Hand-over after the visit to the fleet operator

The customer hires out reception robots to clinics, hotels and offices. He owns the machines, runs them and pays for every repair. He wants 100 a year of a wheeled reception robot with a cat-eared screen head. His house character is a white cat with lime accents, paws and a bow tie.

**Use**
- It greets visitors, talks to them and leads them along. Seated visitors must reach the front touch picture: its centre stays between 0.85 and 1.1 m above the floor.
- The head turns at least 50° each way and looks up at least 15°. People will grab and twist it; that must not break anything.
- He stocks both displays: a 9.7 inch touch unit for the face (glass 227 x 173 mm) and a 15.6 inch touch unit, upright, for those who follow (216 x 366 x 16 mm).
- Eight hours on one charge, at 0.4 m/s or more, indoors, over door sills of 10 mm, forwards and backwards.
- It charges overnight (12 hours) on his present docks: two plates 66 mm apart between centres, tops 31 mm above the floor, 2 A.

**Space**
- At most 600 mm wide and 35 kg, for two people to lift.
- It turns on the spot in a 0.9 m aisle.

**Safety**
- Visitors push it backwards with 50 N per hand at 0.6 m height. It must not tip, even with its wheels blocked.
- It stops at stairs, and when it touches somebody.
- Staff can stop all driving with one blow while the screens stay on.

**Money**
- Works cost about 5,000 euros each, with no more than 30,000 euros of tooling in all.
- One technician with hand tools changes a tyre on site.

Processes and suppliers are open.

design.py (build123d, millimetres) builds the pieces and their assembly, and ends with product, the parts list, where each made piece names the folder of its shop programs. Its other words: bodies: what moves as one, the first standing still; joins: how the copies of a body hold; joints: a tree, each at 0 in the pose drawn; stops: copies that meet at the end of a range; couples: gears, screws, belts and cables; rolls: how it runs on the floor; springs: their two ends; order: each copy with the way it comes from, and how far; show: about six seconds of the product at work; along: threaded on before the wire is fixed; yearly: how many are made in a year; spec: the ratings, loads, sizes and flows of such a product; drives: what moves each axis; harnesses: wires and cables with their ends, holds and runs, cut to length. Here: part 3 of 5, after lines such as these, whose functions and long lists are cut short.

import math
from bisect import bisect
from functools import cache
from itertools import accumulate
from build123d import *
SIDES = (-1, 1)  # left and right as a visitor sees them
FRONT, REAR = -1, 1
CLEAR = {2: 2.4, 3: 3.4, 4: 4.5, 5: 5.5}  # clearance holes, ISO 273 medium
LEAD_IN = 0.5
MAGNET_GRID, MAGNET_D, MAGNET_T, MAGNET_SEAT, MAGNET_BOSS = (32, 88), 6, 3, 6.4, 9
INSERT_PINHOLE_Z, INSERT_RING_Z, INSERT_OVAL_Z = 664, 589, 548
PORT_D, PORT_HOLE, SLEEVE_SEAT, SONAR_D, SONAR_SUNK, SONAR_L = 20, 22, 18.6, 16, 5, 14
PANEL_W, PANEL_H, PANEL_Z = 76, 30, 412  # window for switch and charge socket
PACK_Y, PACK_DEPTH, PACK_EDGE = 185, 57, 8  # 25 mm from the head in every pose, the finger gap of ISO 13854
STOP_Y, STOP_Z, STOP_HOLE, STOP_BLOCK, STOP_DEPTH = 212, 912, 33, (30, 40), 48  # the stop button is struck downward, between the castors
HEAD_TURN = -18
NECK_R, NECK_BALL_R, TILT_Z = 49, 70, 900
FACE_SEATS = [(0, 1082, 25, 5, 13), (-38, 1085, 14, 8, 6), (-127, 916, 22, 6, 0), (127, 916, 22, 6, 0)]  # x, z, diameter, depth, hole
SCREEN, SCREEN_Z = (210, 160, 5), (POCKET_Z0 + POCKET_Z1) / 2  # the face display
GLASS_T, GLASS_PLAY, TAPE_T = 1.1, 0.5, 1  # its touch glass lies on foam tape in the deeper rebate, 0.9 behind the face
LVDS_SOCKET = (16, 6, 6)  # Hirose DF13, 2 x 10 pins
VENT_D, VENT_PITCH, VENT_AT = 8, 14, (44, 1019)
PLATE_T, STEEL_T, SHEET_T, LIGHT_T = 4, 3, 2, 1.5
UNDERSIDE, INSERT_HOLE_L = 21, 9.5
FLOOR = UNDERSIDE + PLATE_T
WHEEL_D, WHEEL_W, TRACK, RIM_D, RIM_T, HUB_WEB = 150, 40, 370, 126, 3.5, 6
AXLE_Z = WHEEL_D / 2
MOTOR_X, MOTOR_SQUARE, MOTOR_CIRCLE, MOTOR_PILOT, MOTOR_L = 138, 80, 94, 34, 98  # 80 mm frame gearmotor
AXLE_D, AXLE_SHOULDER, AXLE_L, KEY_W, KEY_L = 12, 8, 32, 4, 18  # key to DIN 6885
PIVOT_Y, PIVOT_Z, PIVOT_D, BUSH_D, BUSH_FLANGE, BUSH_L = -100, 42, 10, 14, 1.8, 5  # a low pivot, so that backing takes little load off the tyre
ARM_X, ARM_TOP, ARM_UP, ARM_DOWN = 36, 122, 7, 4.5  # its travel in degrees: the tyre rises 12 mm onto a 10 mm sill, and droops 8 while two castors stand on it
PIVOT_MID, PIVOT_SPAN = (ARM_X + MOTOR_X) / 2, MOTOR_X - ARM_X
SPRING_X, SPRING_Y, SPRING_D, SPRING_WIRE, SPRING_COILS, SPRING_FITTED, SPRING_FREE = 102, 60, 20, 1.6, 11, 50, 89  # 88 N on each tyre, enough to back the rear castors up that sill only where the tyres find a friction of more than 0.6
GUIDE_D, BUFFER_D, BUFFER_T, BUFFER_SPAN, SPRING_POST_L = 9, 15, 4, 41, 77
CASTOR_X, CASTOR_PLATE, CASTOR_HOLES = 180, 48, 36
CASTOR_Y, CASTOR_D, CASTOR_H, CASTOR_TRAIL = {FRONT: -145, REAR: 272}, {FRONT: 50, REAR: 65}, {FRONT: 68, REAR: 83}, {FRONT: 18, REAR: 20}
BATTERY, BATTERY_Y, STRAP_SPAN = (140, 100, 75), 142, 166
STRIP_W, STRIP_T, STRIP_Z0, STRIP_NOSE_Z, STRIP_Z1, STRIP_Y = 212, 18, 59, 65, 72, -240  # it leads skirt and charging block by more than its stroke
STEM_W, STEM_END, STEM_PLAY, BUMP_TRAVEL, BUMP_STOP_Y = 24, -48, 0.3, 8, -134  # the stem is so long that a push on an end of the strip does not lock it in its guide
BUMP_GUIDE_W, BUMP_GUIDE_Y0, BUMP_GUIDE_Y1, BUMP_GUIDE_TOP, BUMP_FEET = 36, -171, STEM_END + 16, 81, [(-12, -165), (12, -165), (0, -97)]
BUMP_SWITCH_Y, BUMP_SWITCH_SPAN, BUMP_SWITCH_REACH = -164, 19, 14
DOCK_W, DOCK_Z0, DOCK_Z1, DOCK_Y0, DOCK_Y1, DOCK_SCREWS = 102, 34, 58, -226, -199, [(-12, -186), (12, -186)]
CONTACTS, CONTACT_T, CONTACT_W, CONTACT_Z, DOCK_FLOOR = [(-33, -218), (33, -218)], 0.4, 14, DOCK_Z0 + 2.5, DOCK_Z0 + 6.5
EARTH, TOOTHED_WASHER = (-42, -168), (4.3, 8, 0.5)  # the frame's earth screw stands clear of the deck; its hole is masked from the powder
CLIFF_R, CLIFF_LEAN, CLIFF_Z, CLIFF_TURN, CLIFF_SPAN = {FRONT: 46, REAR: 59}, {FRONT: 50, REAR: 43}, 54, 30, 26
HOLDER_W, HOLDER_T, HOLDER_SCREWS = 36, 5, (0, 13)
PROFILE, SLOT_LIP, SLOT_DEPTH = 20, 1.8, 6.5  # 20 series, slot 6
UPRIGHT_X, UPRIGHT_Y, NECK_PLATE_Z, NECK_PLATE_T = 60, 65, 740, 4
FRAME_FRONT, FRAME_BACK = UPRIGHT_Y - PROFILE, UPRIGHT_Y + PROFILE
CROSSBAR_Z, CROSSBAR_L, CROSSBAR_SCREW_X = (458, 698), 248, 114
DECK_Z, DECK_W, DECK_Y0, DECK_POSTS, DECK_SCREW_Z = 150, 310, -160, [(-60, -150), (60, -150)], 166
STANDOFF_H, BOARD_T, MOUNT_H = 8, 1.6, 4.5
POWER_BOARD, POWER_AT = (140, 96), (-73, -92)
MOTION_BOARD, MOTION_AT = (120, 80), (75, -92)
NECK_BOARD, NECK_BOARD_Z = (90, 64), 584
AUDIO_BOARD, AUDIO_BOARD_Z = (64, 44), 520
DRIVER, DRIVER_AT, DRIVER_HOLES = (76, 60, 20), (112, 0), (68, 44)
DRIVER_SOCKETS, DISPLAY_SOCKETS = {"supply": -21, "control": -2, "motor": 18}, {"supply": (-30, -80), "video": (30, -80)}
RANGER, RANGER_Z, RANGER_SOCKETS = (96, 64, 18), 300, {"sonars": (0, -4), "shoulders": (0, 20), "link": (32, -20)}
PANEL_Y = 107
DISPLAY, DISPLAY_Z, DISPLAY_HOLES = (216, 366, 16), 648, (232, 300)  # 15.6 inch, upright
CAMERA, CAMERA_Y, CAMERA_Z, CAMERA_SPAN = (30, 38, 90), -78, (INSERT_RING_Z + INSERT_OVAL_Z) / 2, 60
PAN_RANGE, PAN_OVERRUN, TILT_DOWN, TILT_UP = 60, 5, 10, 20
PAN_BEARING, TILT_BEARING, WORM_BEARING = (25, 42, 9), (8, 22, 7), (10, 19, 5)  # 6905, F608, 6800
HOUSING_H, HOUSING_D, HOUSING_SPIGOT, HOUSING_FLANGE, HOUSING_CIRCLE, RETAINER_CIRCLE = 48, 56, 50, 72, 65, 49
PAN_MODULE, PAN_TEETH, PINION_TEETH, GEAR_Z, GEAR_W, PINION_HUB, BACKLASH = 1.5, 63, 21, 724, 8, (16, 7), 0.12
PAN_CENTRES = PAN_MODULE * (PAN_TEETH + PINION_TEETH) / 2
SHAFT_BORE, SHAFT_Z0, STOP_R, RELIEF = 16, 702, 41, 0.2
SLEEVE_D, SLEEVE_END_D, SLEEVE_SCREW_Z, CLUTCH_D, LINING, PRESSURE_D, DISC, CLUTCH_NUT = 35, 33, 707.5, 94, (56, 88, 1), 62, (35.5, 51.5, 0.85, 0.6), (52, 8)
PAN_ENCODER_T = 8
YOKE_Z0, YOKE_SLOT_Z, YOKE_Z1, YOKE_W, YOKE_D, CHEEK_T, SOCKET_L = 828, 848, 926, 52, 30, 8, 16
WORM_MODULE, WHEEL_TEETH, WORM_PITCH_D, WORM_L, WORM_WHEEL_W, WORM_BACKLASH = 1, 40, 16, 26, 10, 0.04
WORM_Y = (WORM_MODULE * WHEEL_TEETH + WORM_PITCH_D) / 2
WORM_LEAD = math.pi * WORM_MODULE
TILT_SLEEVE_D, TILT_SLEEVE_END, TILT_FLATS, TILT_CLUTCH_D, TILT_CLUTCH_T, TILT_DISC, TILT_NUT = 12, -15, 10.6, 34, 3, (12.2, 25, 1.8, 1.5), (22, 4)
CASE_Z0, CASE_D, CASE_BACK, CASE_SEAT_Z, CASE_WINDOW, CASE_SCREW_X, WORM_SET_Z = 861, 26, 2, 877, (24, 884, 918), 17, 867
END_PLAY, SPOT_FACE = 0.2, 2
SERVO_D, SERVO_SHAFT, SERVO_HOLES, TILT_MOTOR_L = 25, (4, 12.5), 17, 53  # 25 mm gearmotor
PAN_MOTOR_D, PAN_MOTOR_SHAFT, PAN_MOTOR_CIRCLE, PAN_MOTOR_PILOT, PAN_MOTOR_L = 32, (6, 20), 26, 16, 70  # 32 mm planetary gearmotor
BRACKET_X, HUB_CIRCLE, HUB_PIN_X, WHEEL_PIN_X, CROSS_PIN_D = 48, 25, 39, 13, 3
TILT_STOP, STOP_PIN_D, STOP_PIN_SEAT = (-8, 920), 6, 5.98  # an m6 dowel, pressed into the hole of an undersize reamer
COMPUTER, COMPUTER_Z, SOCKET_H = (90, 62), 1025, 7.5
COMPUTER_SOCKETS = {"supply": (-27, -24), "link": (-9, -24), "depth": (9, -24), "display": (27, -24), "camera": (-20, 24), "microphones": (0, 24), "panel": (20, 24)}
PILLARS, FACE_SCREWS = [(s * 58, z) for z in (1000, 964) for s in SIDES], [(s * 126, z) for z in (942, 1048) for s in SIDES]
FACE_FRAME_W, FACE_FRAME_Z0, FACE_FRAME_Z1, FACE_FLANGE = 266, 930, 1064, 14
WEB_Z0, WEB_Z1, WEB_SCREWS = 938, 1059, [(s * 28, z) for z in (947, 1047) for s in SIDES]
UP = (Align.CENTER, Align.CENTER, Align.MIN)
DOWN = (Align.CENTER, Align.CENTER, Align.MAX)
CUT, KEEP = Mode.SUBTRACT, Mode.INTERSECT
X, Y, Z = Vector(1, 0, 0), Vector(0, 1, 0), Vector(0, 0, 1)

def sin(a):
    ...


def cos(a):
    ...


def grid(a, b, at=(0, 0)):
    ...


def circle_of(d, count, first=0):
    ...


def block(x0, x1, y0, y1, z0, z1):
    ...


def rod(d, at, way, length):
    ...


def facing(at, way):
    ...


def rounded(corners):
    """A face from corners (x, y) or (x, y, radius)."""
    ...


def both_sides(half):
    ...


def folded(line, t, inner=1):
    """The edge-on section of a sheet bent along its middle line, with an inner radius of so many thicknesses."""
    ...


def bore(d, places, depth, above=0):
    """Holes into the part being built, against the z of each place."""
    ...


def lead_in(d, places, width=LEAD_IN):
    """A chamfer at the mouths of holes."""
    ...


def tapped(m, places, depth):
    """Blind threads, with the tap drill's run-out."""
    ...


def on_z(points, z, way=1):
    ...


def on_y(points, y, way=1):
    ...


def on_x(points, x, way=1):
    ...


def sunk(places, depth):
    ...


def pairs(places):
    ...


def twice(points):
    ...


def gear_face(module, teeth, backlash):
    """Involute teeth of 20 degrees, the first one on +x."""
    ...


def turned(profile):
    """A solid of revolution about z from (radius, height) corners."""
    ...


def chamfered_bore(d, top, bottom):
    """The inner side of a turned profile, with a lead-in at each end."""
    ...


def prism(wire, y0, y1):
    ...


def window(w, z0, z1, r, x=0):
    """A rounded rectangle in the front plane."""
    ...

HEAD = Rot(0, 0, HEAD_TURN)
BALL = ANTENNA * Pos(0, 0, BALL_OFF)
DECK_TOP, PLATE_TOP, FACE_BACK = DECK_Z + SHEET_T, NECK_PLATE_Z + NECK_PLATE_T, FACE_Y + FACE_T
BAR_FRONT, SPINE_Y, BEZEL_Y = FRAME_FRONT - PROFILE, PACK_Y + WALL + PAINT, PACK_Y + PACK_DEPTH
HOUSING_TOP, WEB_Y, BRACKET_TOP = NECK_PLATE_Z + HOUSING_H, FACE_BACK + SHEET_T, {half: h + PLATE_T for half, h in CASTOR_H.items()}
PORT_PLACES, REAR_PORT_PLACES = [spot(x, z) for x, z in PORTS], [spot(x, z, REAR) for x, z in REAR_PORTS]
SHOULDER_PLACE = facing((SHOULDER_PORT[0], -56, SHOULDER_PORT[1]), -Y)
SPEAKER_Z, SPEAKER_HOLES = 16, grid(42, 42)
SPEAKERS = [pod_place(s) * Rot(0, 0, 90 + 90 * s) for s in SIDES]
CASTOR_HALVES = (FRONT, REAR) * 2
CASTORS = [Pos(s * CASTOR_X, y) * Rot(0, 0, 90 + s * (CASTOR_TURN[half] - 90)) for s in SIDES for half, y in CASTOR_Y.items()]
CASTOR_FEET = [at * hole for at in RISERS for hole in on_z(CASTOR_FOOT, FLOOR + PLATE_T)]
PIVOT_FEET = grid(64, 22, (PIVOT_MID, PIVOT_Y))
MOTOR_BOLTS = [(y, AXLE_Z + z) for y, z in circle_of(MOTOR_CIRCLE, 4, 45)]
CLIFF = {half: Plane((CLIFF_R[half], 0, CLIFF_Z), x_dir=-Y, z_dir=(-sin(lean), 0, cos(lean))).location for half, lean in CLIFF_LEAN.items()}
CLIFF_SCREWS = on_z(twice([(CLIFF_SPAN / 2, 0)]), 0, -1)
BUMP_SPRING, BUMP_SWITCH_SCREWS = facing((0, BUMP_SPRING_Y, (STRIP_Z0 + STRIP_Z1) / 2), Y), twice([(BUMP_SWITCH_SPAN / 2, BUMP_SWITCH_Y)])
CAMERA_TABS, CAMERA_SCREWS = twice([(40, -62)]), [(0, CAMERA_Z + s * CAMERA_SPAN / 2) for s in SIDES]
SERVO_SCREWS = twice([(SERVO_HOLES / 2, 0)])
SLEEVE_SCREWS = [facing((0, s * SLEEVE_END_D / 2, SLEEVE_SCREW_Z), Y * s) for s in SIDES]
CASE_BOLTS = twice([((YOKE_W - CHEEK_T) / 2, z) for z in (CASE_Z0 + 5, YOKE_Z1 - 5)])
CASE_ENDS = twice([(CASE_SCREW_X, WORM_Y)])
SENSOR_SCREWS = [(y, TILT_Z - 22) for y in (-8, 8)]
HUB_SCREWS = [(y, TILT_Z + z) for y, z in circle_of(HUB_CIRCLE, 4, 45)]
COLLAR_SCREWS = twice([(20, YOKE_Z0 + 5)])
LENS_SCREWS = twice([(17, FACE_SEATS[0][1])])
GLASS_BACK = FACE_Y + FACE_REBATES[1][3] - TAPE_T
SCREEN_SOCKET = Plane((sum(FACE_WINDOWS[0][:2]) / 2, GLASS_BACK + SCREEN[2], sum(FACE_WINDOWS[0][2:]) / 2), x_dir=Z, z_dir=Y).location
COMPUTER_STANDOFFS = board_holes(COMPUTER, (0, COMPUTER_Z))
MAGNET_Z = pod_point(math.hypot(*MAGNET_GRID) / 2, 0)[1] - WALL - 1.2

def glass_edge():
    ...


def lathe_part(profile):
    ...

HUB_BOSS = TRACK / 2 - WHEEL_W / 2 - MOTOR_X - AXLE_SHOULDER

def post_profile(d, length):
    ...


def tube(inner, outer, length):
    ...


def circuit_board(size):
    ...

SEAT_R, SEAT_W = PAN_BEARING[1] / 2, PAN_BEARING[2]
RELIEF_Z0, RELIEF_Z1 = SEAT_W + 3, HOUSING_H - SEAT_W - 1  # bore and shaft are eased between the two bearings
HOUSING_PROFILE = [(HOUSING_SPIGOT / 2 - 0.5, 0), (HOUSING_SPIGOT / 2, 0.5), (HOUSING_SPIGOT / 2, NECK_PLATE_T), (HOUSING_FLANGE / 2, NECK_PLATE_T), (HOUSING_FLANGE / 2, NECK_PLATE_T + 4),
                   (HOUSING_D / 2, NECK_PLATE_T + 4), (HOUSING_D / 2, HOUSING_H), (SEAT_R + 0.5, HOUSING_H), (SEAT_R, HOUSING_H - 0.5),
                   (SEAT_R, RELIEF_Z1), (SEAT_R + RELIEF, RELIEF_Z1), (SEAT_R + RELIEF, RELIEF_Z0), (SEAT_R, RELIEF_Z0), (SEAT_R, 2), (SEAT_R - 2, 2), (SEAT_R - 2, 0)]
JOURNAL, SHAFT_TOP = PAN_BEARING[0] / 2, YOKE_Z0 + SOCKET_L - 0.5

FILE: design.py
PAN_SHAFT_PROFILE = [(SHAFT_BORE / 2, SHAFT_Z0 + 1), (SHAFT_BORE / 2 + 1, SHAFT_Z0), (JOURNAL - 0.6, SHAFT_Z0), (JOURNAL - 0.03, SHAFT_Z0 + 1), (JOURNAL - 0.03, NECK_PLATE_Z + 2), (JOURNAL, NECK_PLATE_Z + 2.5),
                     *((JOURNAL - less, NECK_PLATE_Z + z) for less, z in ((0, RELIEF_Z0), (RELIEF, RELIEF_Z0), (RELIEF, RELIEF_Z1), (0, RELIEF_Z1))),
                     (JOURNAL, HOUSING_TOP - END_PLAY), (14.5, HOUSING_TOP - END_PLAY), (14.5, YOKE_Z0), (JOURNAL - 0.02, YOKE_Z0), (JOURNAL - 0.02, SHAFT_TOP - 0.6), (JOURNAL - 0.6, SHAFT_TOP),
                     (SHAFT_BORE / 2 + 1, SHAFT_TOP), (SHAFT_BORE / 2, SHAFT_TOP - 1)]
SPACER_L = HOUSING_H - END_PLAY - 2 - 2 * SEAT_W
SPACER_PROFILE = [(JOURNAL + 0.1, 0), (14.5, 0), (14.5, SPACER_L), (JOURNAL + 0.1, SPACER_L)]
OUTER_SPACER_PROFILE = [(SEAT_R - 2.2, 0), (SEAT_R - 0.1, 0), (SEAT_R - 0.1, SPACER_L), (SEAT_R - 2.2, SPACER_L)]
GEAR_TIP, PINION_TIP = PAN_MODULE * (PAN_TEETH / 2 + 1), PAN_MODULE * (PINION_TEETH / 2 + 1)
CLUTCH_Z0, CLUTCH_Z1, SLEEVE_Z0, DISC_Z = GEAR_Z + GEAR_W + LINING[2], NECK_PLATE_Z - 1, SHAFT_Z0 + 1, GEAR_Z - SHEET_T - DISC[2]
THREAD_Z0, THREAD_Z1 = SLEEVE_SCREW_Z + 4.5, GEAR_Z - 0.5
PAN_HUB_PROFILE = [(JOURNAL, SLEEVE_Z0 + LEAD_IN), (JOURNAL + LEAD_IN, SLEEVE_Z0), (SLEEVE_END_D / 2 - LEAD_IN, SLEEVE_Z0), (SLEEVE_END_D / 2, SLEEVE_Z0 + LEAD_IN), (SLEEVE_END_D / 2, THREAD_Z0),
                   (SLEEVE_D / 2, THREAD_Z0 + 1), (SLEEVE_D / 2, CLUTCH_Z0), (CLUTCH_D / 2, CLUTCH_Z0), (CLUTCH_D / 2, CLUTCH_Z1), (15, CLUTCH_Z1), (15, NECK_PLATE_Z + 2),
                   (JOURNAL + LEAD_IN, NECK_PLATE_Z + 2), (JOURNAL, NECK_PLATE_Z + 2 - LEAD_IN)]
GEAR_PROFILE = [(GEAR_TIP, 0), (GEAR_TIP, GEAR_W), *chamfered_bore(SLEEVE_D + 0.15, GEAR_W, 0)]

PINION_PROFILE = [(PINION_TIP, 0), (PINION_TIP, GEAR_W), (PINION_HUB[0] / 2, GEAR_W), (PINION_HUB[0] / 2, GEAR_W + PINION_HUB[1]), *chamfered_bore(PAN_MOTOR_SHAFT[0], GEAR_W + PINION_HUB[1], 0)]
PINION_SCREW = facing((PINION_HUB[0] / 2, 0, GEAR_W + PINION_HUB[1] / 2), X)
TILT_WASHER_X = -WORM_WHEEL_W / 2 - TILT_CLUTCH_T
TILT_CLUTCH_PROFILE = [(TILT_SLEEVE_D / 2 - 0.6, TILT_SLEEVE_END), (TILT_SLEEVE_D / 2, TILT_SLEEVE_END + 0.6), (TILT_SLEEVE_D / 2, WORM_WHEEL_W / 2), (TILT_CLUTCH_D / 2, WORM_WHEEL_W / 2),
                       (TILT_CLUTCH_D / 2, -TILT_WASHER_X), (9, -TILT_WASHER_X), (9, WHEEL_PIN_X + 4), *chamfered_bore(TILT_BEARING[0], WHEEL_PIN_X + 4, TILT_SLEEVE_END)]
WORM_TIP, WORM_ROOT = WORM_PITCH_D / 2 + WORM_MODULE, WORM_PITCH_D / 2 - 1.25 * WORM_MODULE
WORM_JOURNAL, WORM_SEAT = (WORM_BEARING[0] + 0.01) / 2, WORM_BEARING[1] + 0.02  # inner rings pressed on; the upper outer ring is set in retaining compound, the lower one floats
WORM_PROFILE = [(r, z - TILT_Z) for r, z in [(0, 862), (4.5, 862), (WORM_JOURNAL, 862.5), (WORM_JOURNAL, CASE_SEAT_Z + 5), (6, CASE_SEAT_Z + 5), (6, TILT_Z - WORM_L / 2), (WORM_TIP, TILT_Z - WORM_L / 2 + 2),
                                             (WORM_TIP, TILT_Z + WORM_L / 2 - 2), (6, TILT_Z + WORM_L / 2), (6, YOKE_Z1 - 5), (WORM_JOURNAL, YOKE_Z1 - 5), (WORM_JOURNAL, YOKE_Z1 - 0.5), (4.5, YOKE_Z1), (0, YOKE_Z1)]]
CROSS_PINS = (WHEEL_PIN_X, -HUB_PIN_X, HUB_PIN_X)
HUB_NOSE = YOKE_W / 2 + 1.5
TILT_HUB_PROFILE = [(5.5, HUB_NOSE + END_PLAY / 2), (5.5, 35), (9, 35), (9, 43), (16, 43), (16, BRACKET_X), *chamfered_bore(TILT_BEARING[0], BRACKET_X, HUB_NOSE + END_PLAY / 2)]


def make_pan_housing():
    with BuildPart() as p:
        add(lathe_part(HOUSING_PROFILE))
        bore(CLEAR[3], on_z(circle_of(HOUSING_CIRCLE, 4, 45), NECK_PLATE_T + 4), 4)
        tapped(3, on_z(circle_of(RETAINER_CIRCLE, 4), HOUSING_H), 7)
    return p.part


def make_bearing_retainer():
    with BuildPart() as p:
        add(tube(2 * SEAT_R - 4, HOUSING_D + 2, SHEET_T))
        bore(CLEAR[3], on_z(circle_of(RETAINER_CIRCLE, 4), SHEET_T), SHEET_T)
    return p.part


def make_bearing_spacer():
    return lathe_part(SPACER_PROFILE)


def make_outer_spacer():
    return lathe_part(OUTER_SPACER_PROFILE)


def make_pan_shaft():
    with BuildPart() as p:
        add(lathe_part(PAN_SHAFT_PROFILE))
        bore(4, on_x([(0, YOKE_Z0 + 10)], 20), 40)  # threads for the yoke's two cross screws
        bore(4, on_y([(0, SLEEVE_SCREW_Z)], 20), 40)  # and for the hub's
    return p.part


def toothed(profile, teeth):
    with BuildPart() as p:
        add(lathe_part(profile))
        extrude(Pos(0, 0, -20) * gear_face(PAN_MODULE, teeth, BACKLASH), 40, Z, mode=KEEP)
    return p.part


def make_pan_gear():
    return toothed(GEAR_PROFILE, PAN_TEETH)


def make_pan_hub():
    """The driven half of the slip clutch. It carries the stop pin, so that a knock on the stop passes the gears by."""
    with BuildPart() as p:
        add(lathe_part(PAN_HUB_PROFILE))
        bore(4.1, SLEEVE_SCREWS, 6)
        bore(STOP_PIN_SEAT, on_z([(-STOP_R, 0)], CLUTCH_Z1), CLUTCH_Z1 - CLUTCH_Z0)
    return p.part


def make_clutch_lining():
    return tube(*LINING)


def make_pressure_washer():
    return tube(SLEEVE_D + 0.4, PRESSURE_D, SHEET_T)


def make_pan_pinion():
    with BuildPart() as p:
        add(toothed(PINION_PROFILE, PINION_TEETH))
        bore(3, [PINION_SCREW], PINION_HUB[0] / 2)
    return p.part


def make_yoke():
    w, d = YOKE_W / 2, YOKE_D / 2
    with BuildPart() as p:
        extrude(Plane.XZ * rounded(both_sides([(w, YOKE_Z0), (w, YOKE_Z1), (w - CHEEK_T, YOKE_Z1), (w - CHEEK_T, YOKE_SLOT_Z, 7)])), d, both=True)
        bore(TILT_BEARING[1], on_x([(0, TILT_Z)], w), YOKE_W)
        bore(PAN_BEARING[0], on_z([(0, 0)], YOKE_Z0, -1), YOKE_SLOT_Z - YOKE_Z0 + 5)
        lead_in(TILT_BEARING[1], pairs(on_x([(0, TILT_Z)], w)))
        lead_in(PAN_BEARING[0], on_z([(0, 0)], YOKE_Z0, -1))
        bore(4.1, on_x([(0, YOKE_Z0 + 10)], w), YOKE_W)
        bore(8, pairs(on_x([(0, YOKE_Z0 + 10)], w)), SPOT_FACE)
        bore(STOP_PIN_SEAT, on_x([TILT_STOP], -w, -1), CHEEK_T)
        bore(3, on_x(SENSOR_SCREWS, w), CHEEK_T)
        tapped(3, on_y(CASE_BOLTS, d), 10.5)
        tapped(3, on_y(COLLAR_SCREWS, -d, -1) + on_y(COLLAR_SCREWS, d), 8.5)
    return p.part


def make_worm_case():
    """Shut at the back, its pocket is packed with NLGI 2 synthetic worm gear grease."""
    w, z0, z1 = CASE_WINDOW
    with BuildPart() as p:
        add(block(-YOKE_W / 2, YOKE_W / 2, YOKE_D / 2, YOKE_D / 2 + CASE_D, CASE_Z0, YOKE_Z1))
        add(prism(window(w, z0, z1, 5.5), 0, YOKE_D / 2 + CASE_D - CASE_BACK), mode=CUT)
        bore(WORM_SEAT, on_z([(0, WORM_Y)], YOKE_Z1), YOKE_Z1 - CASE_SEAT_Z + END_PLAY)
        lead_in(WORM_SEAT, on_z([(0, WORM_Y)], YOKE_Z1))
        bore(16.5, on_z([(0, WORM_Y)], YOKE_Z1), YOKE_Z1 - CASE_Z0)
        bore(CLEAR[3], on_y(CASE_BOLTS, YOKE_D / 2 + CASE_D), CASE_D)
        bore(5, on_y([(0, WORM_SET_Z)], YOKE_D / 2 + CASE_D), CASE_D / 2)
        tapped(3, on_z(CASE_ENDS, YOKE_Z1) + on_z(CASE_ENDS, CASE_Z0, -1), 7)
    return p.part


def case_plate(hole):
    with BuildPart() as p:
        with BuildSketch():
            RectangleRounded(2 * CASE_SCREW_X + 12, CASE_D - 1, 4)
            Circle(hole / 2, mode=CUT)
            with Locations(*twice([(CASE_SCREW_X, 0)])):
                Circle(CLEAR[3] / 2, mode=CUT)
        extrude(amount=STEEL_T)
    return p.part


def make_worm_cap():
    return case_plate(16.5)


def make_tilt_motor_plate():
    with BuildPart() as p:
        add(case_plate(7.1))
        with Locations(*on_z(SERVO_SCREWS, STEEL_T)):
            CounterSinkHole(CLEAR[3] / 2, 3.36, STEEL_T, 90)
    return p.part


def make_worm():
    """One start, right-handed, hardened and polished; its lead angle of 3.6 degrees locks the head."""
    half = lambda r: WORM_LEAD / 4 + WORM_BACKLASH / 2 + (r - WORM_PITCH_D / 2) * sin(20) / cos(20)
    gap = Face(Wire.make_polygon([(r, 0, s * half(r)) for r, s in ((WORM_ROOT, -1), (WORM_TIP + 0.3, -1), (WORM_TIP + 0.3, 1), (WORM_ROOT, 1))]))
    turn = Solid.sweep(gap, Wire([Edge.make_helix(WORM_LEAD, WORM_LEAD, WORM_PITCH_D / 2)]), is_frenet=True)
    with BuildPart() as p:
        add(lathe_part(WORM_PROFILE), rotation=(0, 0, 90))
        for k in range(-5, 5):
            add(Pos(0, 0, k * WORM_LEAD) * turn, mode=CUT)
        bore(4, [facing((0, 0, WORM_PROFILE[0][1]), -Z)], 11)
        bore(3, on_x([(0, WORM_SET_Z - TILT_Z)], -5, -1), 5)
    return p.part


def make_tilt_clutch_hub():
    """Pinned to the tilt shaft. The worm wheel rides on its sleeve, whose two flats carry the clutch washer round."""
    with BuildPart() as p:
        add(lathe_part(TILT_CLUTCH_PROFILE))
        add([block(-TILT_SLEEVE_D, TILT_SLEEVE_D, s * TILT_FLATS / 2, s * TILT_SLEEVE_D, TILT_SLEEVE_END, 0.5 - WORM_WHEEL_W / 2) for s in SIDES], mode=CUT)
        bore(CROSS_PIN_D, on_x([(0, WHEEL_PIN_X)], 9), 18)
    return p.part


def make_tilt_clutch_washer():
    with BuildPart() as p:
        Cylinder(TILT_CLUTCH_D / 2, TILT_CLUTCH_T, align=UP)
        with BuildSketch():
            Circle(TILT_SLEEVE_D / 2 + 0.15)
            Rectangle(TILT_CLUTCH_D, TILT_FLATS + 0.25, mode=KEEP)
        extrude(amount=TILT_CLUTCH_T, mode=CUT)
    return p.part


def make_tilt_shaft():
    with BuildPart() as p:
        with Locations((0, 0, -BRACKET_X)):
            add(lathe_part(post_profile(TILT_BEARING[0] - 0.01, 2 * BRACKET_X)))
        bore(CROSS_PIN_D, on_x([(0, z) for z in CROSS_PINS], 9), 18)
        lead_in(CROSS_PIN_D, on_x([(0, z) for z in CROSS_PINS], TILT_BEARING[0] / 2))  # each pin draws its hub into line
    return p.part


def make_tilt_hub():
    with BuildPart() as p:
        add(lathe_part(TILT_HUB_PROFILE))
        bore(3, on_z(circle_of(HUB_CIRCLE, 4, 45), BRACKET_X), 5)
        bore(CROSS_PIN_D, on_x([(0, HUB_PIN_X)], 9), 18)
    return p.part


def make_head_bracket():
    """A channel behind the face frame; its two sides reach back to the tilt axis."""
    t, y, x = SHEET_T, WEB_Y + SHEET_T / 2, BRACKET_X + SHEET_T / 2
    stop_r, stop_a = math.hypot(TILT_STOP[0], TILT_STOP[1] - TILT_Z), math.degrees(math.atan2(TILT_STOP[1] - TILT_Z, TILT_STOP[0]))
    with BuildPart() as p:
        extrude(Pos(0, 0, 870) * folded(both_sides([(x, 30), (x, y)]), t), 200)
        with BuildSketch(Plane.YZ):
            add(rounded([(y - 2, WEB_Z1), (y - 2, WEB_Z0), (y + 12, WEB_Z0, 4), (4, TILT_Z - 27, 17), (26, TILT_Z, 17), (y + 28, 985, 30), (y + 14, WEB_Z1, 4)]))
            with Locations((0, TILT_Z)):  # its ends are the hard stops
                SlotArc(Edge.make_circle(stop_r, start_angle=stop_a - TILT_DOWN - 1, end_angle=stop_a + TILT_UP + 1), STOP_PIN_D + 0.8, mode=CUT)
        extrude(amount=60, both=True, mode=KEEP)
        add(prism(computer_window(), WEB_Y, WEB_Y + t), mode=CUT)
        bore(CLEAR[3], on_x(HUB_SCREWS, 60), 120)
        bore(CLEAR[3], on_y(WEB_SCREWS, WEB_Y, -1), t)
        bore(4.2, on_y(COMPUTER_STANDOFFS, WEB_Y, -1), t)
    return p.part


def computer_window():
    return window(50, VENT_AT[1] - 19, VENT_AT[1] + 19, 5)


def make_face_frame():
    """Flanged along top and bottom, it carries the face by its four corners."""
    t, y = SHEET_T, FACE_BACK + SHEET_T / 2
    low, high = FACE_FRAME_Z0 + t / 2, FACE_FRAME_Z1 - t / 2
    with BuildPart() as p:
        extrude(Plane.YZ * folded([(FACE_BACK + FACE_FLANGE, low), (y, low), (y, high), (FACE_BACK + FACE_FLANGE, high)], t), FACE_FRAME_W / 2, both=True)
        fillet(p.edges().filter_by(Axis.Z).group_by(Axis.Y)[-1], 4)
        add([prism(w, FACE_BACK, WEB_Y) for w in (computer_window(), *(window(46, low + 24, high - 24, 6, s * 92) for s in SIDES))], mode=CUT)
        bore(CLEAR[4], on_y(PILLARS + FACE_SCREWS, FACE_BACK, -1), t)
        bore(4.2, on_y(WEB_SCREWS, FACE_BACK, -1), t)
    return p.part


# ---------------------------------------------------------------- bought parts
SCREW_HEADS = {"ISO4762": {3: (5.5, 3), 4: (7, 4), 5: (8.5, 5)}, "ISO7380": {3: (5.7, 1.65), 4: (7.6, 2.2), 5: (9.5, 2.75)}, "TAPPING": {2.2: (4.2, 1.8), 2.9: (5.5, 2.4)}}
NUT_H = 2.4


def hexagon(flats, z0, z1):
    return Solid.extrude(Pos(0, 0, z0) * rounded(circle_of(flats / cos(30), 6)), (0, 0, z1 - z0))


def make_fastener(standard):
    kind, size = standard.rsplit(" ", 1)
    d, length = (float(v) for v in (size.lstrip("M") + "x0").split("x")[:2])
    r = d / 2
    shank = [(0, -length), (0.78 * r, -length), (r, 0.12 * d - length)]
    with BuildPart() as p:
        if kind in SCREW_HEADS:
            head, h = SCREW_HEADS[kind][d]
            crown = [(head / 2, 0.9 * h), (0.45 * head, h)] if kind == "ISO4762" else [(head / 2, 0.2 * h), (0.42 * head, 0.65 * h), (0.27 * head, h)]
            add(turned([*shank, (r, 0), (head / 2, 0), *crown, (0, h)]))
            add(hexagon((0.8 if kind == "ISO4762" else 0.6) * d, 0.4 * h, h), mode=CUT)
        elif kind == "ISO10642":
            add(turned([*shank, (r, -0.62 * d), (1.12 * d, 0), (0, 0)]))
            add(hexagon(2, -1.2, 0), mode=CUT)
        elif kind == "ISO4026":
            add(turned([*shank, (r, 0), (0, 0)]))
            add(hexagon(r, -r, 0), mode=CUT)
        else:
            if kind == "INSERT":
                Cylinder(r + 0.5, length, align=DOWN)
            elif kind == "STANDOFF":
                Cylinder(2.1, length, align=UP)
            elif kind == "CLINCH":
                add([rod(6.3, (0, 0, 0), Z, 1.5), rod(4.2, (0, 0, 0), -Z, 0.9)])
            elif kind == "ISO4032":
                add(hexagon(5.5, 0, NUT_H))
            else:  # nut for slot 6; its sprung ball bears on the slot's floor and keeps it at its height
                extrude(Plane.XZ.offset(-2) * rounded(both_sides([(2.8, -3.7), (4.9, -1.6), (4.9, 0), (2.9, 0), (2.9, 1.2)])), 7, both=True)
                with Locations((0, 6, SLOT_LIP - SLOT_DEPTH + 1.5)):
                    Sphere(1.5)
            Hole(r)
    return p.part


def make_inner_ring(size):
    return tube(size[0], size[0] + 0.32 * (size[1] - size[0]), size[2])


def make_outer_ring(size, flange=0):
    inside = size[0] + 0.32 * (size[1] - size[0]) + 0.4
    with BuildPart() as p:
        add(tube(inside, size[1], size[2]))
        if flange:
            add(Pos(0, 0, size[2] - flange) * tube(inside, size[1] + 2 * flange, flange))
    return p.part


def make_drive_motor():
    """The gearhead's face lies at z = 0; x points up."""
    with BuildPart() as p:
        with BuildSketch():
            RectangleRounded(MOTOR_SQUARE, MOTOR_SQUARE, 6)
        extrude(amount=-50)
        Cylinder(37, MOTOR_L, align=DOWN)
        fillet(p.edges().sort_by(Axis.Z)[0], 4)
        Cylinder(MOTOR_PILOT / 2, 3, align=UP)
        bore(5, on_z(circle_of(MOTOR_CIRCLE, 4, 45), 0), 14)
        bore(15.1, [Pos(0, 0, 3)], 33)
    return p.part


def make_drive_shaft():
    with BuildPart() as p:
        add(turned([(0, -30), (7.5, -30), (7.5, AXLE_SHOULDER), (AXLE_D / 2 - 0.01, AXLE_SHOULDER), (AXLE_D / 2 - 0.01, AXLE_L - 0.5), (AXLE_D / 2 - 0.5, AXLE_L), (0, AXLE_L)]))
        add(make_key(), mode=CUT)
        bore(5, [Pos(0, 0, AXLE_L)], 12)
    return p.part


def make_key():
    with BuildPart() as p:
        with BuildSketch(Plane((AXLE_D / 2 - 2.5, 0, (AXLE_SHOULDER + AXLE_L) / 2), x_dir=Z, z_dir=X)):
            SlotOverall(KEY_L, KEY_W)
        extrude(amount=KEY_W)
    return p.part


def make_tyre():
    with BuildPart() as p:
        add(tube(RIM_D, WHEEL_D, WHEEL_W))
        fillet(p.edges().filter_by(GeomType.CIRCLE).group_by(SortBy.RADIUS)[-1], 6)
        add([Pos(0, 0, z) * tube(WHEEL_D - 4, WHEEL_D + 2, 2.5) for z in (12, 25.5)], mode=CUT)
    return p.part


def make_castor_plate(half):
    with BuildPart() as p:
        with BuildSketch(Plane.XY.offset(CASTOR_H[half])):
            RectangleRounded(CASTOR_PLATE, CASTOR_PLATE, 5)
            with Locations(*grid(CASTOR_HOLES, CASTOR_HOLES)):
                Circle(2.5, mode=CUT)
        extrude(amount=-2.5)
        add(turned([(r, CASTOR_H[half] - z) for r, z in ((0, 1), (17, 1), (17, 8), (5, 8), (5, 11.1), (8, 11.1), (8, 13), (0, 13))]))
    return p.part


def make_castor_fork(half):
    top, axle, trail = CASTOR_H[half] - 8, CASTOR_D[half] / 2, CASTOR_TRAIL[half]
    with BuildPart() as p:
        extrude(Plane.YZ * rounded([(-12, top), (trail - 4, axle - 8, 5), (trail + 9, axle - 8, 5), (12, top)]), 12.5, both=True)
        add(block(-10, 10, -30, 40, 0, top - 3), mode=CUT)
        add([rod(36, (0, 0, top), -Z, 3), rod(6, (-13.5, trail, axle), X, 27)])
        bore(10.1, [Pos(0, 0, top)], 3)
    return p.part


def make_castor_wheel(half):
    with BuildPart() as p:
        Cylinder(CASTOR_D[half] / 2, 18)
        fillet(p.edges().filter_by(GeomType.CIRCLE), 4)
        Cylinder(8, 19.7)
        Hole(3.05)
    return p.part


def make_battery():
    with BuildPart() as p:
        Box(*BATTERY, align=UP)
        fillet(p.edges(), 4)
    return p.part


def make_motor_driver():
    with BuildPart() as p:
        Box(*DRIVER[:2], 2, align=UP)
        Box(DRIVER[0] - 18, *DRIVER[1:], align=UP)
        add([block(-8.5, 8.5, y - 5, y + 5, DRIVER[2], DRIVER[2] + SOCKET_H) for y in DRIVER_SOCKETS.values()])
        bore(3.6, on_z(grid(*DRIVER_HOLES), 2), 2)
    return p.part


def make_grommet(hole, wall):
    r = hole / 2
    return lathe_part([(r - 3, -2), (r + 2.5, -2), (r + 2.5, 0), (r, 0), (r, wall), (r + 2.5, wall), (r + 2.5, wall + 2), (r - 3, wall + 2)])


def make_tie_mount():
    with BuildPart() as p:
        Box(12.5, 12.5, 1, align=UP)
        Box(8, 4, MOUNT_H, align=UP)
        add(block(-2, 2, -3, 3, 1, MOUNT_H - 1.2), mode=CUT)
    return p.part


def make_stair_sensor():
    with BuildPart() as p:
        Box(CLIFF_SPAN + 8, 12, 2, align=UP)
        Box(18, 12, 12, align=UP)
        bore(3.6, on_z(twice([(CLIFF_SPAN / 2, 0)]), 2), 2)
        bore(5, on_z(twice([(3.5, 0)]), 0, -1), 2)
    return p.part


def make_bumper_switch():
    """Its beam crosses the slot 2 mm behind the tips of the prongs."""
    with BuildPart() as p:
        with BuildSketch():
            SlotOverall(BUMP_SWITCH_SPAN + 6.4, 6.4)
        extrude(amount=3)
        add(block(-6.5, 6.5, -BUMP_SWITCH_REACH, 8, 0, 7))
        add(block(-2.5, 2.5, -BUMP_SWITCH_REACH, 9 - BUMP_SWITCH_REACH, 0, 7), mode=CUT)
        bore(3.2, on_z(twice([(BUMP_SWITCH_SPAN / 2, 0)]), 3), 3)
    return p.part


def make_sonar_controller():
    """Its flange lies on the uprights at z = 0; the socket of the rear probes faces the hatch."""
    w, h, t = RANGER
    with BuildPart() as p:
        Box(w, h, t, align=UP)
        fillet(p.edges().filter_by(Axis.Z), 4)
        with BuildSketch():
            RectangleRounded(2 * UPRIGHT_X + PROFILE, 24, 4)
        extrude(amount=SHEET_T)
        add([block(x - 8, x + 8, y - 4, y + 4, t, t + 2) for x, y in RANGER_SOCKETS.values()] + [block(-8, 8, -4, 4, -2, 0)])
        bore(CLEAR[5], on_z(twice([(UPRIGHT_X, 0)]), SHEET_T), SHEET_T)
    return p.part


def make_dock_receiver():
    with BuildPart() as p:
        Box(11, 7, 12)
    return p.part


def make_sonar():
    with BuildPart() as p:
        Cylinder(SONAR_D / 2, SONAR_L, align=DOWN)
        bore(SONAR_D - 3, [Pos()], 1)
    return p.part


def make_sensor_sleeve():
    return tube(SONAR_D - 0.3, SLEEVE_SEAT + 0.3, SONAR_L - 1)


def make_speaker():
    with BuildPart() as p:
        with BuildSketch():
            RectangleRounded(52, 52, 6)
        extrude(amount=-3)
        add(turned([(0, -3), (24, -3), (15, -13), (18, -13), (18, -25), (0, -25)]))
        add(turned([(0, 0), (22, 0), (7, -9), (0, -6)]), mode=CUT)
        bore(3.6, on_z(SPEAKER_HOLES, 0), 3)
    return p.part


def make_magnet():
    with BuildPart() as p:
        Cylinder(MAGNET_D / 2, MAGNET_T, align=UP)
        chamfer(p.edges().filter_by(GeomType.CIRCLE), 0.2)
    return p.part


def make_tilt_motor():
    """The gearhead's face lies at z = 0."""
    with BuildPart() as p:
        add(turned([(0, 2.5), (3.5, 2.5), (3.5, 0), (SERVO_D / 2, 0), (SERVO_D / 2, -22), (12.2, -22), (12.2, -TILT_MOTOR_L), (0, -TILT_MOTOR_L)]))
        bore(3, on_z(SERVO_SCREWS, 0), 6.5)
        bore(SERVO_SHAFT[0] + 0.06, [Pos(0, 0, 2.5)], 12.5)
    return p.part


def make_pan_motor():
    """The gearhead's face lies at z = 0."""
    r = PAN_MOTOR_D / 2
    with BuildPart() as p:
        add(turned([(0, 2), (PAN_MOTOR_PILOT / 2, 2), (PAN_MOTOR_PILOT / 2, 0), (r, 0), (r, -37), (r - 1, -37), (r - 1, -PAN_MOTOR_L), (0, -PAN_MOTOR_L)]))
        add(block(-4, 4, 8, r + 2, 1 - PAN_MOTOR_L, 7 - PAN_MOTOR_L))
        bore(3, on_z(circle_of(PAN_MOTOR_CIRCLE, 4, 45), 0), 5.5)
        bore(PAN_MOTOR_SHAFT[0] + 0.06, [Pos(0, 0, 2)], 12)
    return p.part


def make_servo_shaft(d, length):
    with BuildPart() as p:
        add(rod(d - 0.02, (0, 0, -10), Z, length + 10))
        add(block(d / 2 - 0.5, d, -d, d, 3.5, length), mode=CUT)
    return p.part


def make_pan_encoder():
    with BuildPart() as p:
        add(tube(36.5, HOUSING_D + 2, PAN_ENCODER_T))
        add(block(-HOUSING_D / 2 - 5, -HOUSING_D / 2, -5, 5, 1, PAN_ENCODER_T - 1))
        bore(CLEAR[3], on_z(circle_of(RETAINER_CIRCLE, 4), PAN_ENCODER_T), PAN_ENCODER_T)
    return p.part


def make_disc_spring(inner, outer, h, t):
    """At the height to which its nut sets it."""
    a, b = inner / 2, outer / 2
    return lathe_part([(a, 0), (a + 1, 0), (b, h - t), (b, h), (b - 1, h), (a, t)])


def make_clutch_nut(thread, outer, h):
    with BuildPart() as p:
        add(tube(thread, outer, h))
        with PolarLocations(outer / 2, 4):
            Box(4, h / 2 + 1, h, align=UP, mode=CUT)
    return p.part


def tooth_gap(z):
    """The gap that the worm's thread rolls out in its wheel, z off the wheel's middle plane."""
    pitch, flank, rise = WORM_PITCH_D / 2, sin(20) / cos(20), WORM_LEAD / (2 * math.pi)
    root, tip = WORM_ROOT, math.sqrt((WORM_TIP + 0.25) ** 2 - z * z)

    def point(side, q, deeper=0):
        r = math.hypot(q, z)
        along = side * (WORM_LEAD / 4 + WORM_BACKLASH / 2 - (r - pitch) * flank) + rise * math.atan2(z, q)
        contact = (q - pitch) / (side * flank * q / r + rise * z / r ** 2)
        return Vector(WORM_Y - q, contact, z).rotate(Axis.Z, math.degrees((along - contact) / (WORM_Y - pitch))) - X * deeper
    flanks = [Edge.make_three_point_arc(*(point(s, q) for q in (root, (root + tip) / 2, tip))) for s in SIDES]
    floor = Wire.make_polygon([point(-1, tip), point(-1, tip, 0.3), point(1, tip, 0.3), point(1, tip)], close=False)
    return Wire([flanks[0], *floor.edges(), flanks[1], Edge.make_line(point(1, root), point(-1, root))])


def make_worm_wheel():
    """Its throat wraps the worm, so that the teeth bear along a line: 220 MPa at the rated 2 N m, 330 when the clutch slips."""
    gap = Solid.make_loft([tooth_gap(k * (WORM_WHEEL_W / 4 + 0.1)) for k in range(-2, 3)])
    with BuildPart() as p:
        Cylinder(WORM_MODULE * (WHEEL_TEETH / 2 + 1.4), WORM_WHEEL_W)
        Torus(WORM_Y, WORM_PITCH_D / 2 - WORM_MODULE, mode=CUT)
        with PolarLocations(0, WHEEL_TEETH, 180 / WHEEL_TEETH):
            add(gap, mode=CUT)
        Hole(TILT_SLEEVE_D / 2 + 0.015)  # 12 F8
        lead_in(TILT_SLEEVE_D, [facing((0, 0, s * WORM_WHEEL_W / 2), Z * s) for s in SIDES])
    return p.part


def make_angle_sensor():
    """Round the tilt axis, on the yoke's right cheek; x points up."""
    with BuildPart() as p:
        add([rod(29, (0, 0, 2.5), Z, 5), block(-26, 0, -12, 12, 2.5, 7.5), block(-26, -17, -12, 12, 0, 7.5)])
        bore(15.6, [Pos(0, 0, 7.5)], 7.5)
        bore(3.4, on_z([(z - TILT_Z, y) for y, z in SENSOR_SCREWS], 7.5), 7.5)
    return p.part


def make_open_ring(inner, outer, t, gap):
    with BuildPart() as p:
        add(tube(inner, outer, t))
        add(block(0, -outer, -gap / 2, gap / 2, 0, t), mode=CUT)
    return p.part


def make_spring_pin():
    """As it sits in its hole; free, it is 0.4 larger."""
    with BuildPart() as p:
        add(tube(CROSS_PIN_D - 1.2, CROSS_PIN_D, 18))
        chamfer(p.edges().filter_by(GeomType.CIRCLE).group_by(SortBy.RADIUS)[-1], 0.3)
        add(block(-0.1, 0.1, 0, CROSS_PIN_D, 0, 18), mode=CUT)
    return p.part


def make_computer():
    with BuildPart() as p:
        add(circuit_board(COMPUTER))
        add([block(-20, 20, -14, 16, BOARD_T, 6), *(block(x - 0.7, x + 0.7, -14, 16, 6, 18) for x in range(-18, 19, 4))])
        add([block(x - 6, x + 6, y - 2.5, y + 2.5, BOARD_T, SOCKET_H) for x, y in COMPUTER_SOCKETS.values()])
        with Locations((*COMPUTER_SOCKETS["panel"], SOCKET_H)):
            Box(*LVDS_SOCKET, align=DOWN)
    return p.part

def make_face_display():
    """The panel comes bonded behind its touch glass, whose black rim is the bezel. Its socket stands in the lower left window of the pocket's floor."""
    w, h, t = SCREEN
    with BuildPart() as p:
        add(prism(glass_edge(), GLASS_BACK - GLASS_T, GLASS_BACK))
        add(block(-w / 2, w / 2, GLASS_BACK, GLASS_BACK + t, SCREEN_Z - h / 2, SCREEN_Z + h / 2))
        with Locations(SCREEN_SOCKET):
            Box(*LVDS_SOCKET, align=UP)
    return p.part


def make_face_camera():
    with BuildPart() as p:
        Box(40, 14, 1.6, align=UP)
        Box(14, 8, SOCKET_H, align=UP)
        Cylinder(6.2, 10, align=DOWN)
        bore(6, [facing((0, 0, -10), -Z)], 1)
        bore(2.6, on_z([(x, 0) for x, _ in LENS_SCREWS], 1.6), 1.6)
    return p.part


def make_depth_camera():
    """Projector and lens stand close behind the oval and the ringed hole of the slot insert."""
    w, d, h = CAMERA
    with BuildPart() as p:
        add(prism(window(w, CAMERA_Z - h / 2, CAMERA_Z + h / 2, 10), CAMERA_Y - d, CAMERA_Y))
        bore(10, on_y([(0, INSERT_OVAL_Z), (0, INSERT_RING_Z)], CAMERA_Y - d, -1), 0.5)
        bore(3, on_y(CAMERA_SCREWS, CAMERA_Y), 6)
    return p.part


def make_rear_display():
    w, h, t = DISPLAY
    with BuildPart() as p:
        add([block(-w / 2, w / 2, -t, 0, -h / 2, h / 2), *(block(-w / 2 - 15, w / 2 + 15, -4, 0, z - 12, z + 12) for z in (-DISPLAY_HOLES[1] / 2, DISPLAY_HOLES[1] / 2))])
        add([block(x - 7, x + 7, -t - 8, -t, z - 8, z) for x, z in DISPLAY_SOCKETS.values()])
        bore(4, on_y(grid(*DISPLAY_HOLES), 0), 4)
    return p.part


def make_display_post():
    with BuildPart() as p:
        add([hexagon(10, 0, PACK_Y - FRAME_BACK - 0.05), rod(5, (0, 0, 0), -Z, 5.8)])
        bore(5, [Pos(0, 0, PACK_Y - FRAME_BACK)], 12)
    return p.part


def make_stop_button():
    return lathe_part([(0, -22), (9.5, -22), (10, -20), (10, -18), (9.5, -18), (9.5, -16), (10, -16), (10, -12), (11, -12), (11, 0), (15, 0), (15, 6), (10, 8), (10, 14), (20, 15), (20, 21), (16, 25), (0, 27)])


def make_stop_contacts():
    """The contact block latches in the groove of the button's barrel."""
    w, h = (size / 2 for size in STOP_BLOCK)
    with BuildPart() as p:
        add(block(-w, w, -h, h, -STOP_DEPTH, -12))
        add(turned([(0, -22), (10, -22), (10, -18), (9.6, -18), (10, -16), (10, -12), (0, -12)]), mode=CUT)
    return p.part


def make_panel_nut(d, flats):
    with BuildPart() as p:
        add(hexagon(flats, 0, 4))
        Hole(d / 2)
    return p.part


def make_main_switch():
    with BuildPart() as p:
        add([block(-10.5, 10.5, -7.5, 7.5, 0, 2), block(-9.5, 9.5, -6.35, 6.35, -11, 0), *(block(s * 3.1, s * 3.9, -2.4, 2.4, -17.1, -11) for s in SIDES)])
        extrude(Plane.XZ * rounded([(-8.3, 2), (8.3, 2), (8.3, 5.1), (-8.3, 3.1)]), 5, both=True)
    return p.part


def make_charge_socket():
    return lathe_part([(0, -13), (3.25, -13), (3.25, -8), (4, -8), (4, 0), (5, 0), (5, 2), (2.8, 2), (2.8, -7), (0, -7)])


# ---------------------------------------------------------------- where the copies stand
def along_x(x, y, z, way):
    """z along the axle, x up."""
    return Plane((x, y, z), x_dir=Z, z_dir=X * way).location


def upright_on(x, y, z, way):
    """z forward or back, y up."""
    return Plane((x, y, z), x_dir=X * -way, z_dir=Y * way).location


def in_head(places):
    return [HEAD * at for at in places]


MOTORS = [along_x(s * MOTOR_X, 0, AXLE_Z, s) for s in SIDES]
WHEELS = sunk(MOTORS, -AXLE_SHOULDER - HUB_BOSS)
PIVOTS = [along_x(s * PIVOT_MID, PIVOT_Y, PIVOT_Z, s) for s in SIDES]
PIVOT_ENDS = [along_x(s * PIVOT_MID, PIVOT_Y, PIVOT_Z, way) for s in SIDES for way in SIDES]
SPRINGS = [Pos(s * SPRING_X, SPRING_Y) for s in SIDES]
BUFFERS = [at * Pos(0, 0, FLOOR + SPRING_POST_L + z) for z in (0, BUFFER_SPAN) for at in SPRINGS]
CASTOR_AXES = [Pos(at.position) for at in CASTORS]
HOLDERS = [at * Rot(0, 0, math.copysign(90 - math.copysign(CLIFF_TURN, at.position.X), at.position.Y)) for at in CASTOR_AXES]
CASTOR_AXLES = [at * along_x(0, CASTOR_TRAIL[half], CASTOR_D[half] / 2, 1) for at, half in zip(CASTOR_AXES, CASTOR_HALVES)]
CLIFFS = [at * CLIFF[half] for at, half in zip(HOLDERS, CASTOR_HALVES)]
BUMP_SWITCH, RANGER_PLACE = Pos(0, BUMP_SWITCH_Y, BUMP_GUIDE_TOP), upright_on(0, FRAME_FRONT, RANGER_Z, FRONT)
SONARS = sunk(PORT_PLACES + pairs([SHOULDER_PLACE]) + REAR_PORT_PLACES, SONAR_SUNK)
MAGNETS = [at * Pos(x, y, MAGNET_Z) for at in SPEAKERS for x, y in grid(*MAGNET_GRID)]
TILT_AXLE = [HEAD * along_x(0, 0, TILT_Z, s) for s in SIDES]
PAN_BEARINGS = [Pos(0, 0, NECK_PLATE_Z + 2 + k * (SEAT_W + SPACER_L)) for k in (0, 1)]
TILT_BEARINGS = sunk(TILT_AXLE, TILT_BEARING[2] - HUB_NOSE)
WORM = HEAD * Pos(0, WORM_Y)
WORM_BEARINGS = [WORM * Pos(0, 0, z) for z in (CASE_SEAT_Z, YOKE_Z1 - WORM_BEARING[2])]
TILT_MOTOR = WORM * Pos(0, 0, CASE_Z0 - STEEL_T)
PINION = Pos(PAN_CENTRES, 0, GEAR_Z) * Rot(0, 0, -HEAD_TURN * PAN_TEETH / PINION_TEETH)
PAN_MOTOR = Plane((PAN_CENTRES, 0, PLATE_TOP), x_dir=Y, z_dir=-Z).location
PAN_ENCODER = Pos(0, 0, HOUSING_TOP + SHEET_T)
POWER_PLACE, MOTION_PLACE = (Pos(*at, DECK_Z + STANDOFF_H) for at in (POWER_AT, MOTION_AT))
NECK_PLACE, AUDIO_PLACE = (upright_on(0, FRAME_FRONT - STANDOFF_H, z, FRONT) for z in (NECK_BOARD_Z, AUDIO_BOARD_Z))
MIC_PLACE = HEAD * BALL * Pos(0, 0, BOARD_T - 2) * Rot(180, 0, 0)
COMPUTER_PLACE = HEAD * upright_on(0, WEB_Y + STANDOFF_H, COMPUTER_Z, REAR)
LENS_PLACE = HEAD * upright_on(0, FACE_BACK, FACE_SEATS[0][1], REAR)
ROCKER_PLACE, JACK_PLACE, STOP_PLACE = upright_on(-15, PANEL_Y, PANEL_Z, REAR), upright_on(18, PANEL_Y, PANEL_Z, REAR), Pos(0, STOP_Y, STOP_Z) * Rot(0, 0, -90)
DECK_SCREWS, PANEL_SCREWS, RANGER_SCREWS = (twice([(UPRIGHT_X, z)]) for z in (DECK_SCREW_Z, PANEL_Z, RANGER_Z))
# Tie mounts: z stands off the face they are stuck to, x runs with the wires
TIE_MOUNTS = {
    **{f"{name} {k}": along_x(x + way * PROFILE / 2, UPRIGHT_Y, z, way) for name, x, way, heights in (
        ("trunk", -UPRIGHT_X, -1, (240, 380, 510)), ("rear", -UPRIGHT_X, 1, (230, 350, 470, 590)), ("panel", UPRIGHT_X, -1, (220, 350)), ("floor", UPRIGHT_X, 1, (200,))) for k, z in enumerate(heights, 1)},
    **{f"{name} deck": Plane((x, y, DECK_TOP), x_dir=way, z_dir=Z).location for name, x, y, way in (("control", 0, -18, X), ("supply", 0, 2, X), ("rear", -36, 24, Y), ("panel", 28, 22, Y))},
    **{name: Plane((x, BAR_FRONT, CROSSBAR_Z[1]), x_dir=Z, z_dir=-Y).location for name, x in (("pan encoder", -90), ("pan motor", 90))},
    "yoke": HEAD * Plane((CHEEK_T - YOKE_W / 2, -5, 872), x_dir=(0, -1, 1), z_dir=X).location,
    "arm": HEAD * Plane((-BRACKET_X, -42, 948), x_dir=Z, z_dir=X).location,
}

STANDARDS = {"Button screw M3x6": "ISO7380 M3x6", "Button screw M3x12": "ISO7380 M3x12", "Button screw M4x8": "ISO7380 M4x8", "Button screw M4x12": "ISO7380 M4x12", "Housing screw": "ISO7380 M4x12", "Earth screw": "ISO7380 M4x6",
             "Button screw M5x8": "ISO7380 M5x8", "Button screw M5x12": "ISO7380 M5x12", "Drive screw, thread lock": "ISO7380 M5x12", "Hub screw, thread lock": "ISO7380 M3x6", "Frame screw, thread lock": "ISO7380 M4x8",
             "Upright screw, thread lock": "ISO7380 M5x16", "Button screw M5x20": "ISO7380 M5x20", "Button screw M5x25": "ISO7380 M5x25",
             "Cap screw M3x8": "ISO4762 M3x8", "Cap screw M3x16": "ISO4762 M3x16", "Cap screw M3x35": "ISO4762 M3x35", "Gear screw, thread lock": "ISO4762 M4x8", "Yoke screw": "ISO4762 M4x16",
             "Bumper screw, nylon patch": "ISO4762 M4x8", "Spring bolt, thread lock": "ISO4762 M5x80", "Countersunk screw M3x8": "ISO10642 M3x8", "Set screw, thread lock": "ISO4026 M3x3", "Pinion screw, thread lock": "ISO4026 M3x5",
             "Speaker screw": "TAPPING 2.9x9.5", "Sensor screw": "TAPPING 2.9x9.5", "Small tapping screw": "TAPPING 2.2x6.5", "Insert M3": "INSERT M3x5", "Insert M4": "INSERT M4x6", "Insert M5": "INSERT M5x8", "Standoff": "STANDOFF M3x8",
             "Clinch nut": "CLINCH M3", "Contact nut": "ISO4032 M3", "Slot nut": "T-slot nut with spring ball, slot 6, M5"}

# What each set of fasteners holds: its piece and its places
FASTENERS = {
    "castor feet": ("Frame screw, thread lock", CASTOR_FEET),
    "castors": ("Frame screw, thread lock", [at * hole for at, half in zip(CASTORS, CASTOR_HALVES) for hole in on_z(grid(CASTOR_HOLES, CASTOR_HOLES), CASTOR_H[half] - 2.5, -1)]),
    "pivot feet": ("Frame screw, thread lock", on_z(twice(PIVOT_FEET), FLOOR + STEEL_T)),
    "spring posts": ("Drive screw, thread lock", on_z(twice([(SPRING_X, SPRING_Y)]), UNDERSIDE, -1)),
    "spring guides": ("Spring bolt, thread lock", sunk(SPRINGS, -ARM_TOP - SPRING_FITTED - 3)),
    "motor 1": ("Drive screw, thread lock", on_x(MOTOR_BOLTS, -MOTOR_X - STEEL_T, -1)),
    "motor 2": ("Drive screw, thread lock", on_x(MOTOR_BOLTS, MOTOR_X + STEEL_T)),
    "wheel 1": ("Drive screw, thread lock", sunk(WHEELS[:1], -HUB_WEB - 2)),
    "wheel 2": ("Drive screw, thread lock", sunk(WHEELS[1:], -HUB_WEB - 2)),
    **{f"stair sensor {k}": ("Sensor screw", [at * screw for screw in CLIFF_SCREWS]) for k, at in enumerate(CLIFFS, 1)},
    "holders": ("Cap screw M3x8", [at * Pos(x, 0, BRACKET_TOP[half] + HOLDER_T) for at, half in zip(HOLDERS, CASTOR_HALVES) for x in HOLDER_SCREWS]),
    "dock inserts": ("Insert M4", on_z(DOCK_SCREWS, FLOOR, -1)),
    "contacts": ("Button screw M3x12", on_z(CONTACTS, CONTACT_Z - CONTACT_T, -1)),
    "contact nuts": ("Contact nut", on_z(CONTACTS, DOCK_FLOOR)),
    "terminal nuts": ("Contact nut", on_z(CONTACTS, DOCK_FLOOR + NUT_H)),
    "earth": ("Earth screw", on_z([EARTH], FLOOR + TOOTHED_WASHER[2])),
    "strip insert": ("Insert M4", on_z([(0, BUMP_STOP_Y)], STRIP_Z1)),
    "guide inserts": ("Insert M4", on_z(BUMP_FEET, FLOOR, -1)),
    "bumper stop": ("Bumper screw, nylon patch", on_z([(0, BUMP_STOP_Y)], STRIP_Z1)),
    "bumper switch": ("Sensor screw", on_z(BUMP_SWITCH_SCREWS, BUMP_GUIDE_TOP + 3)),
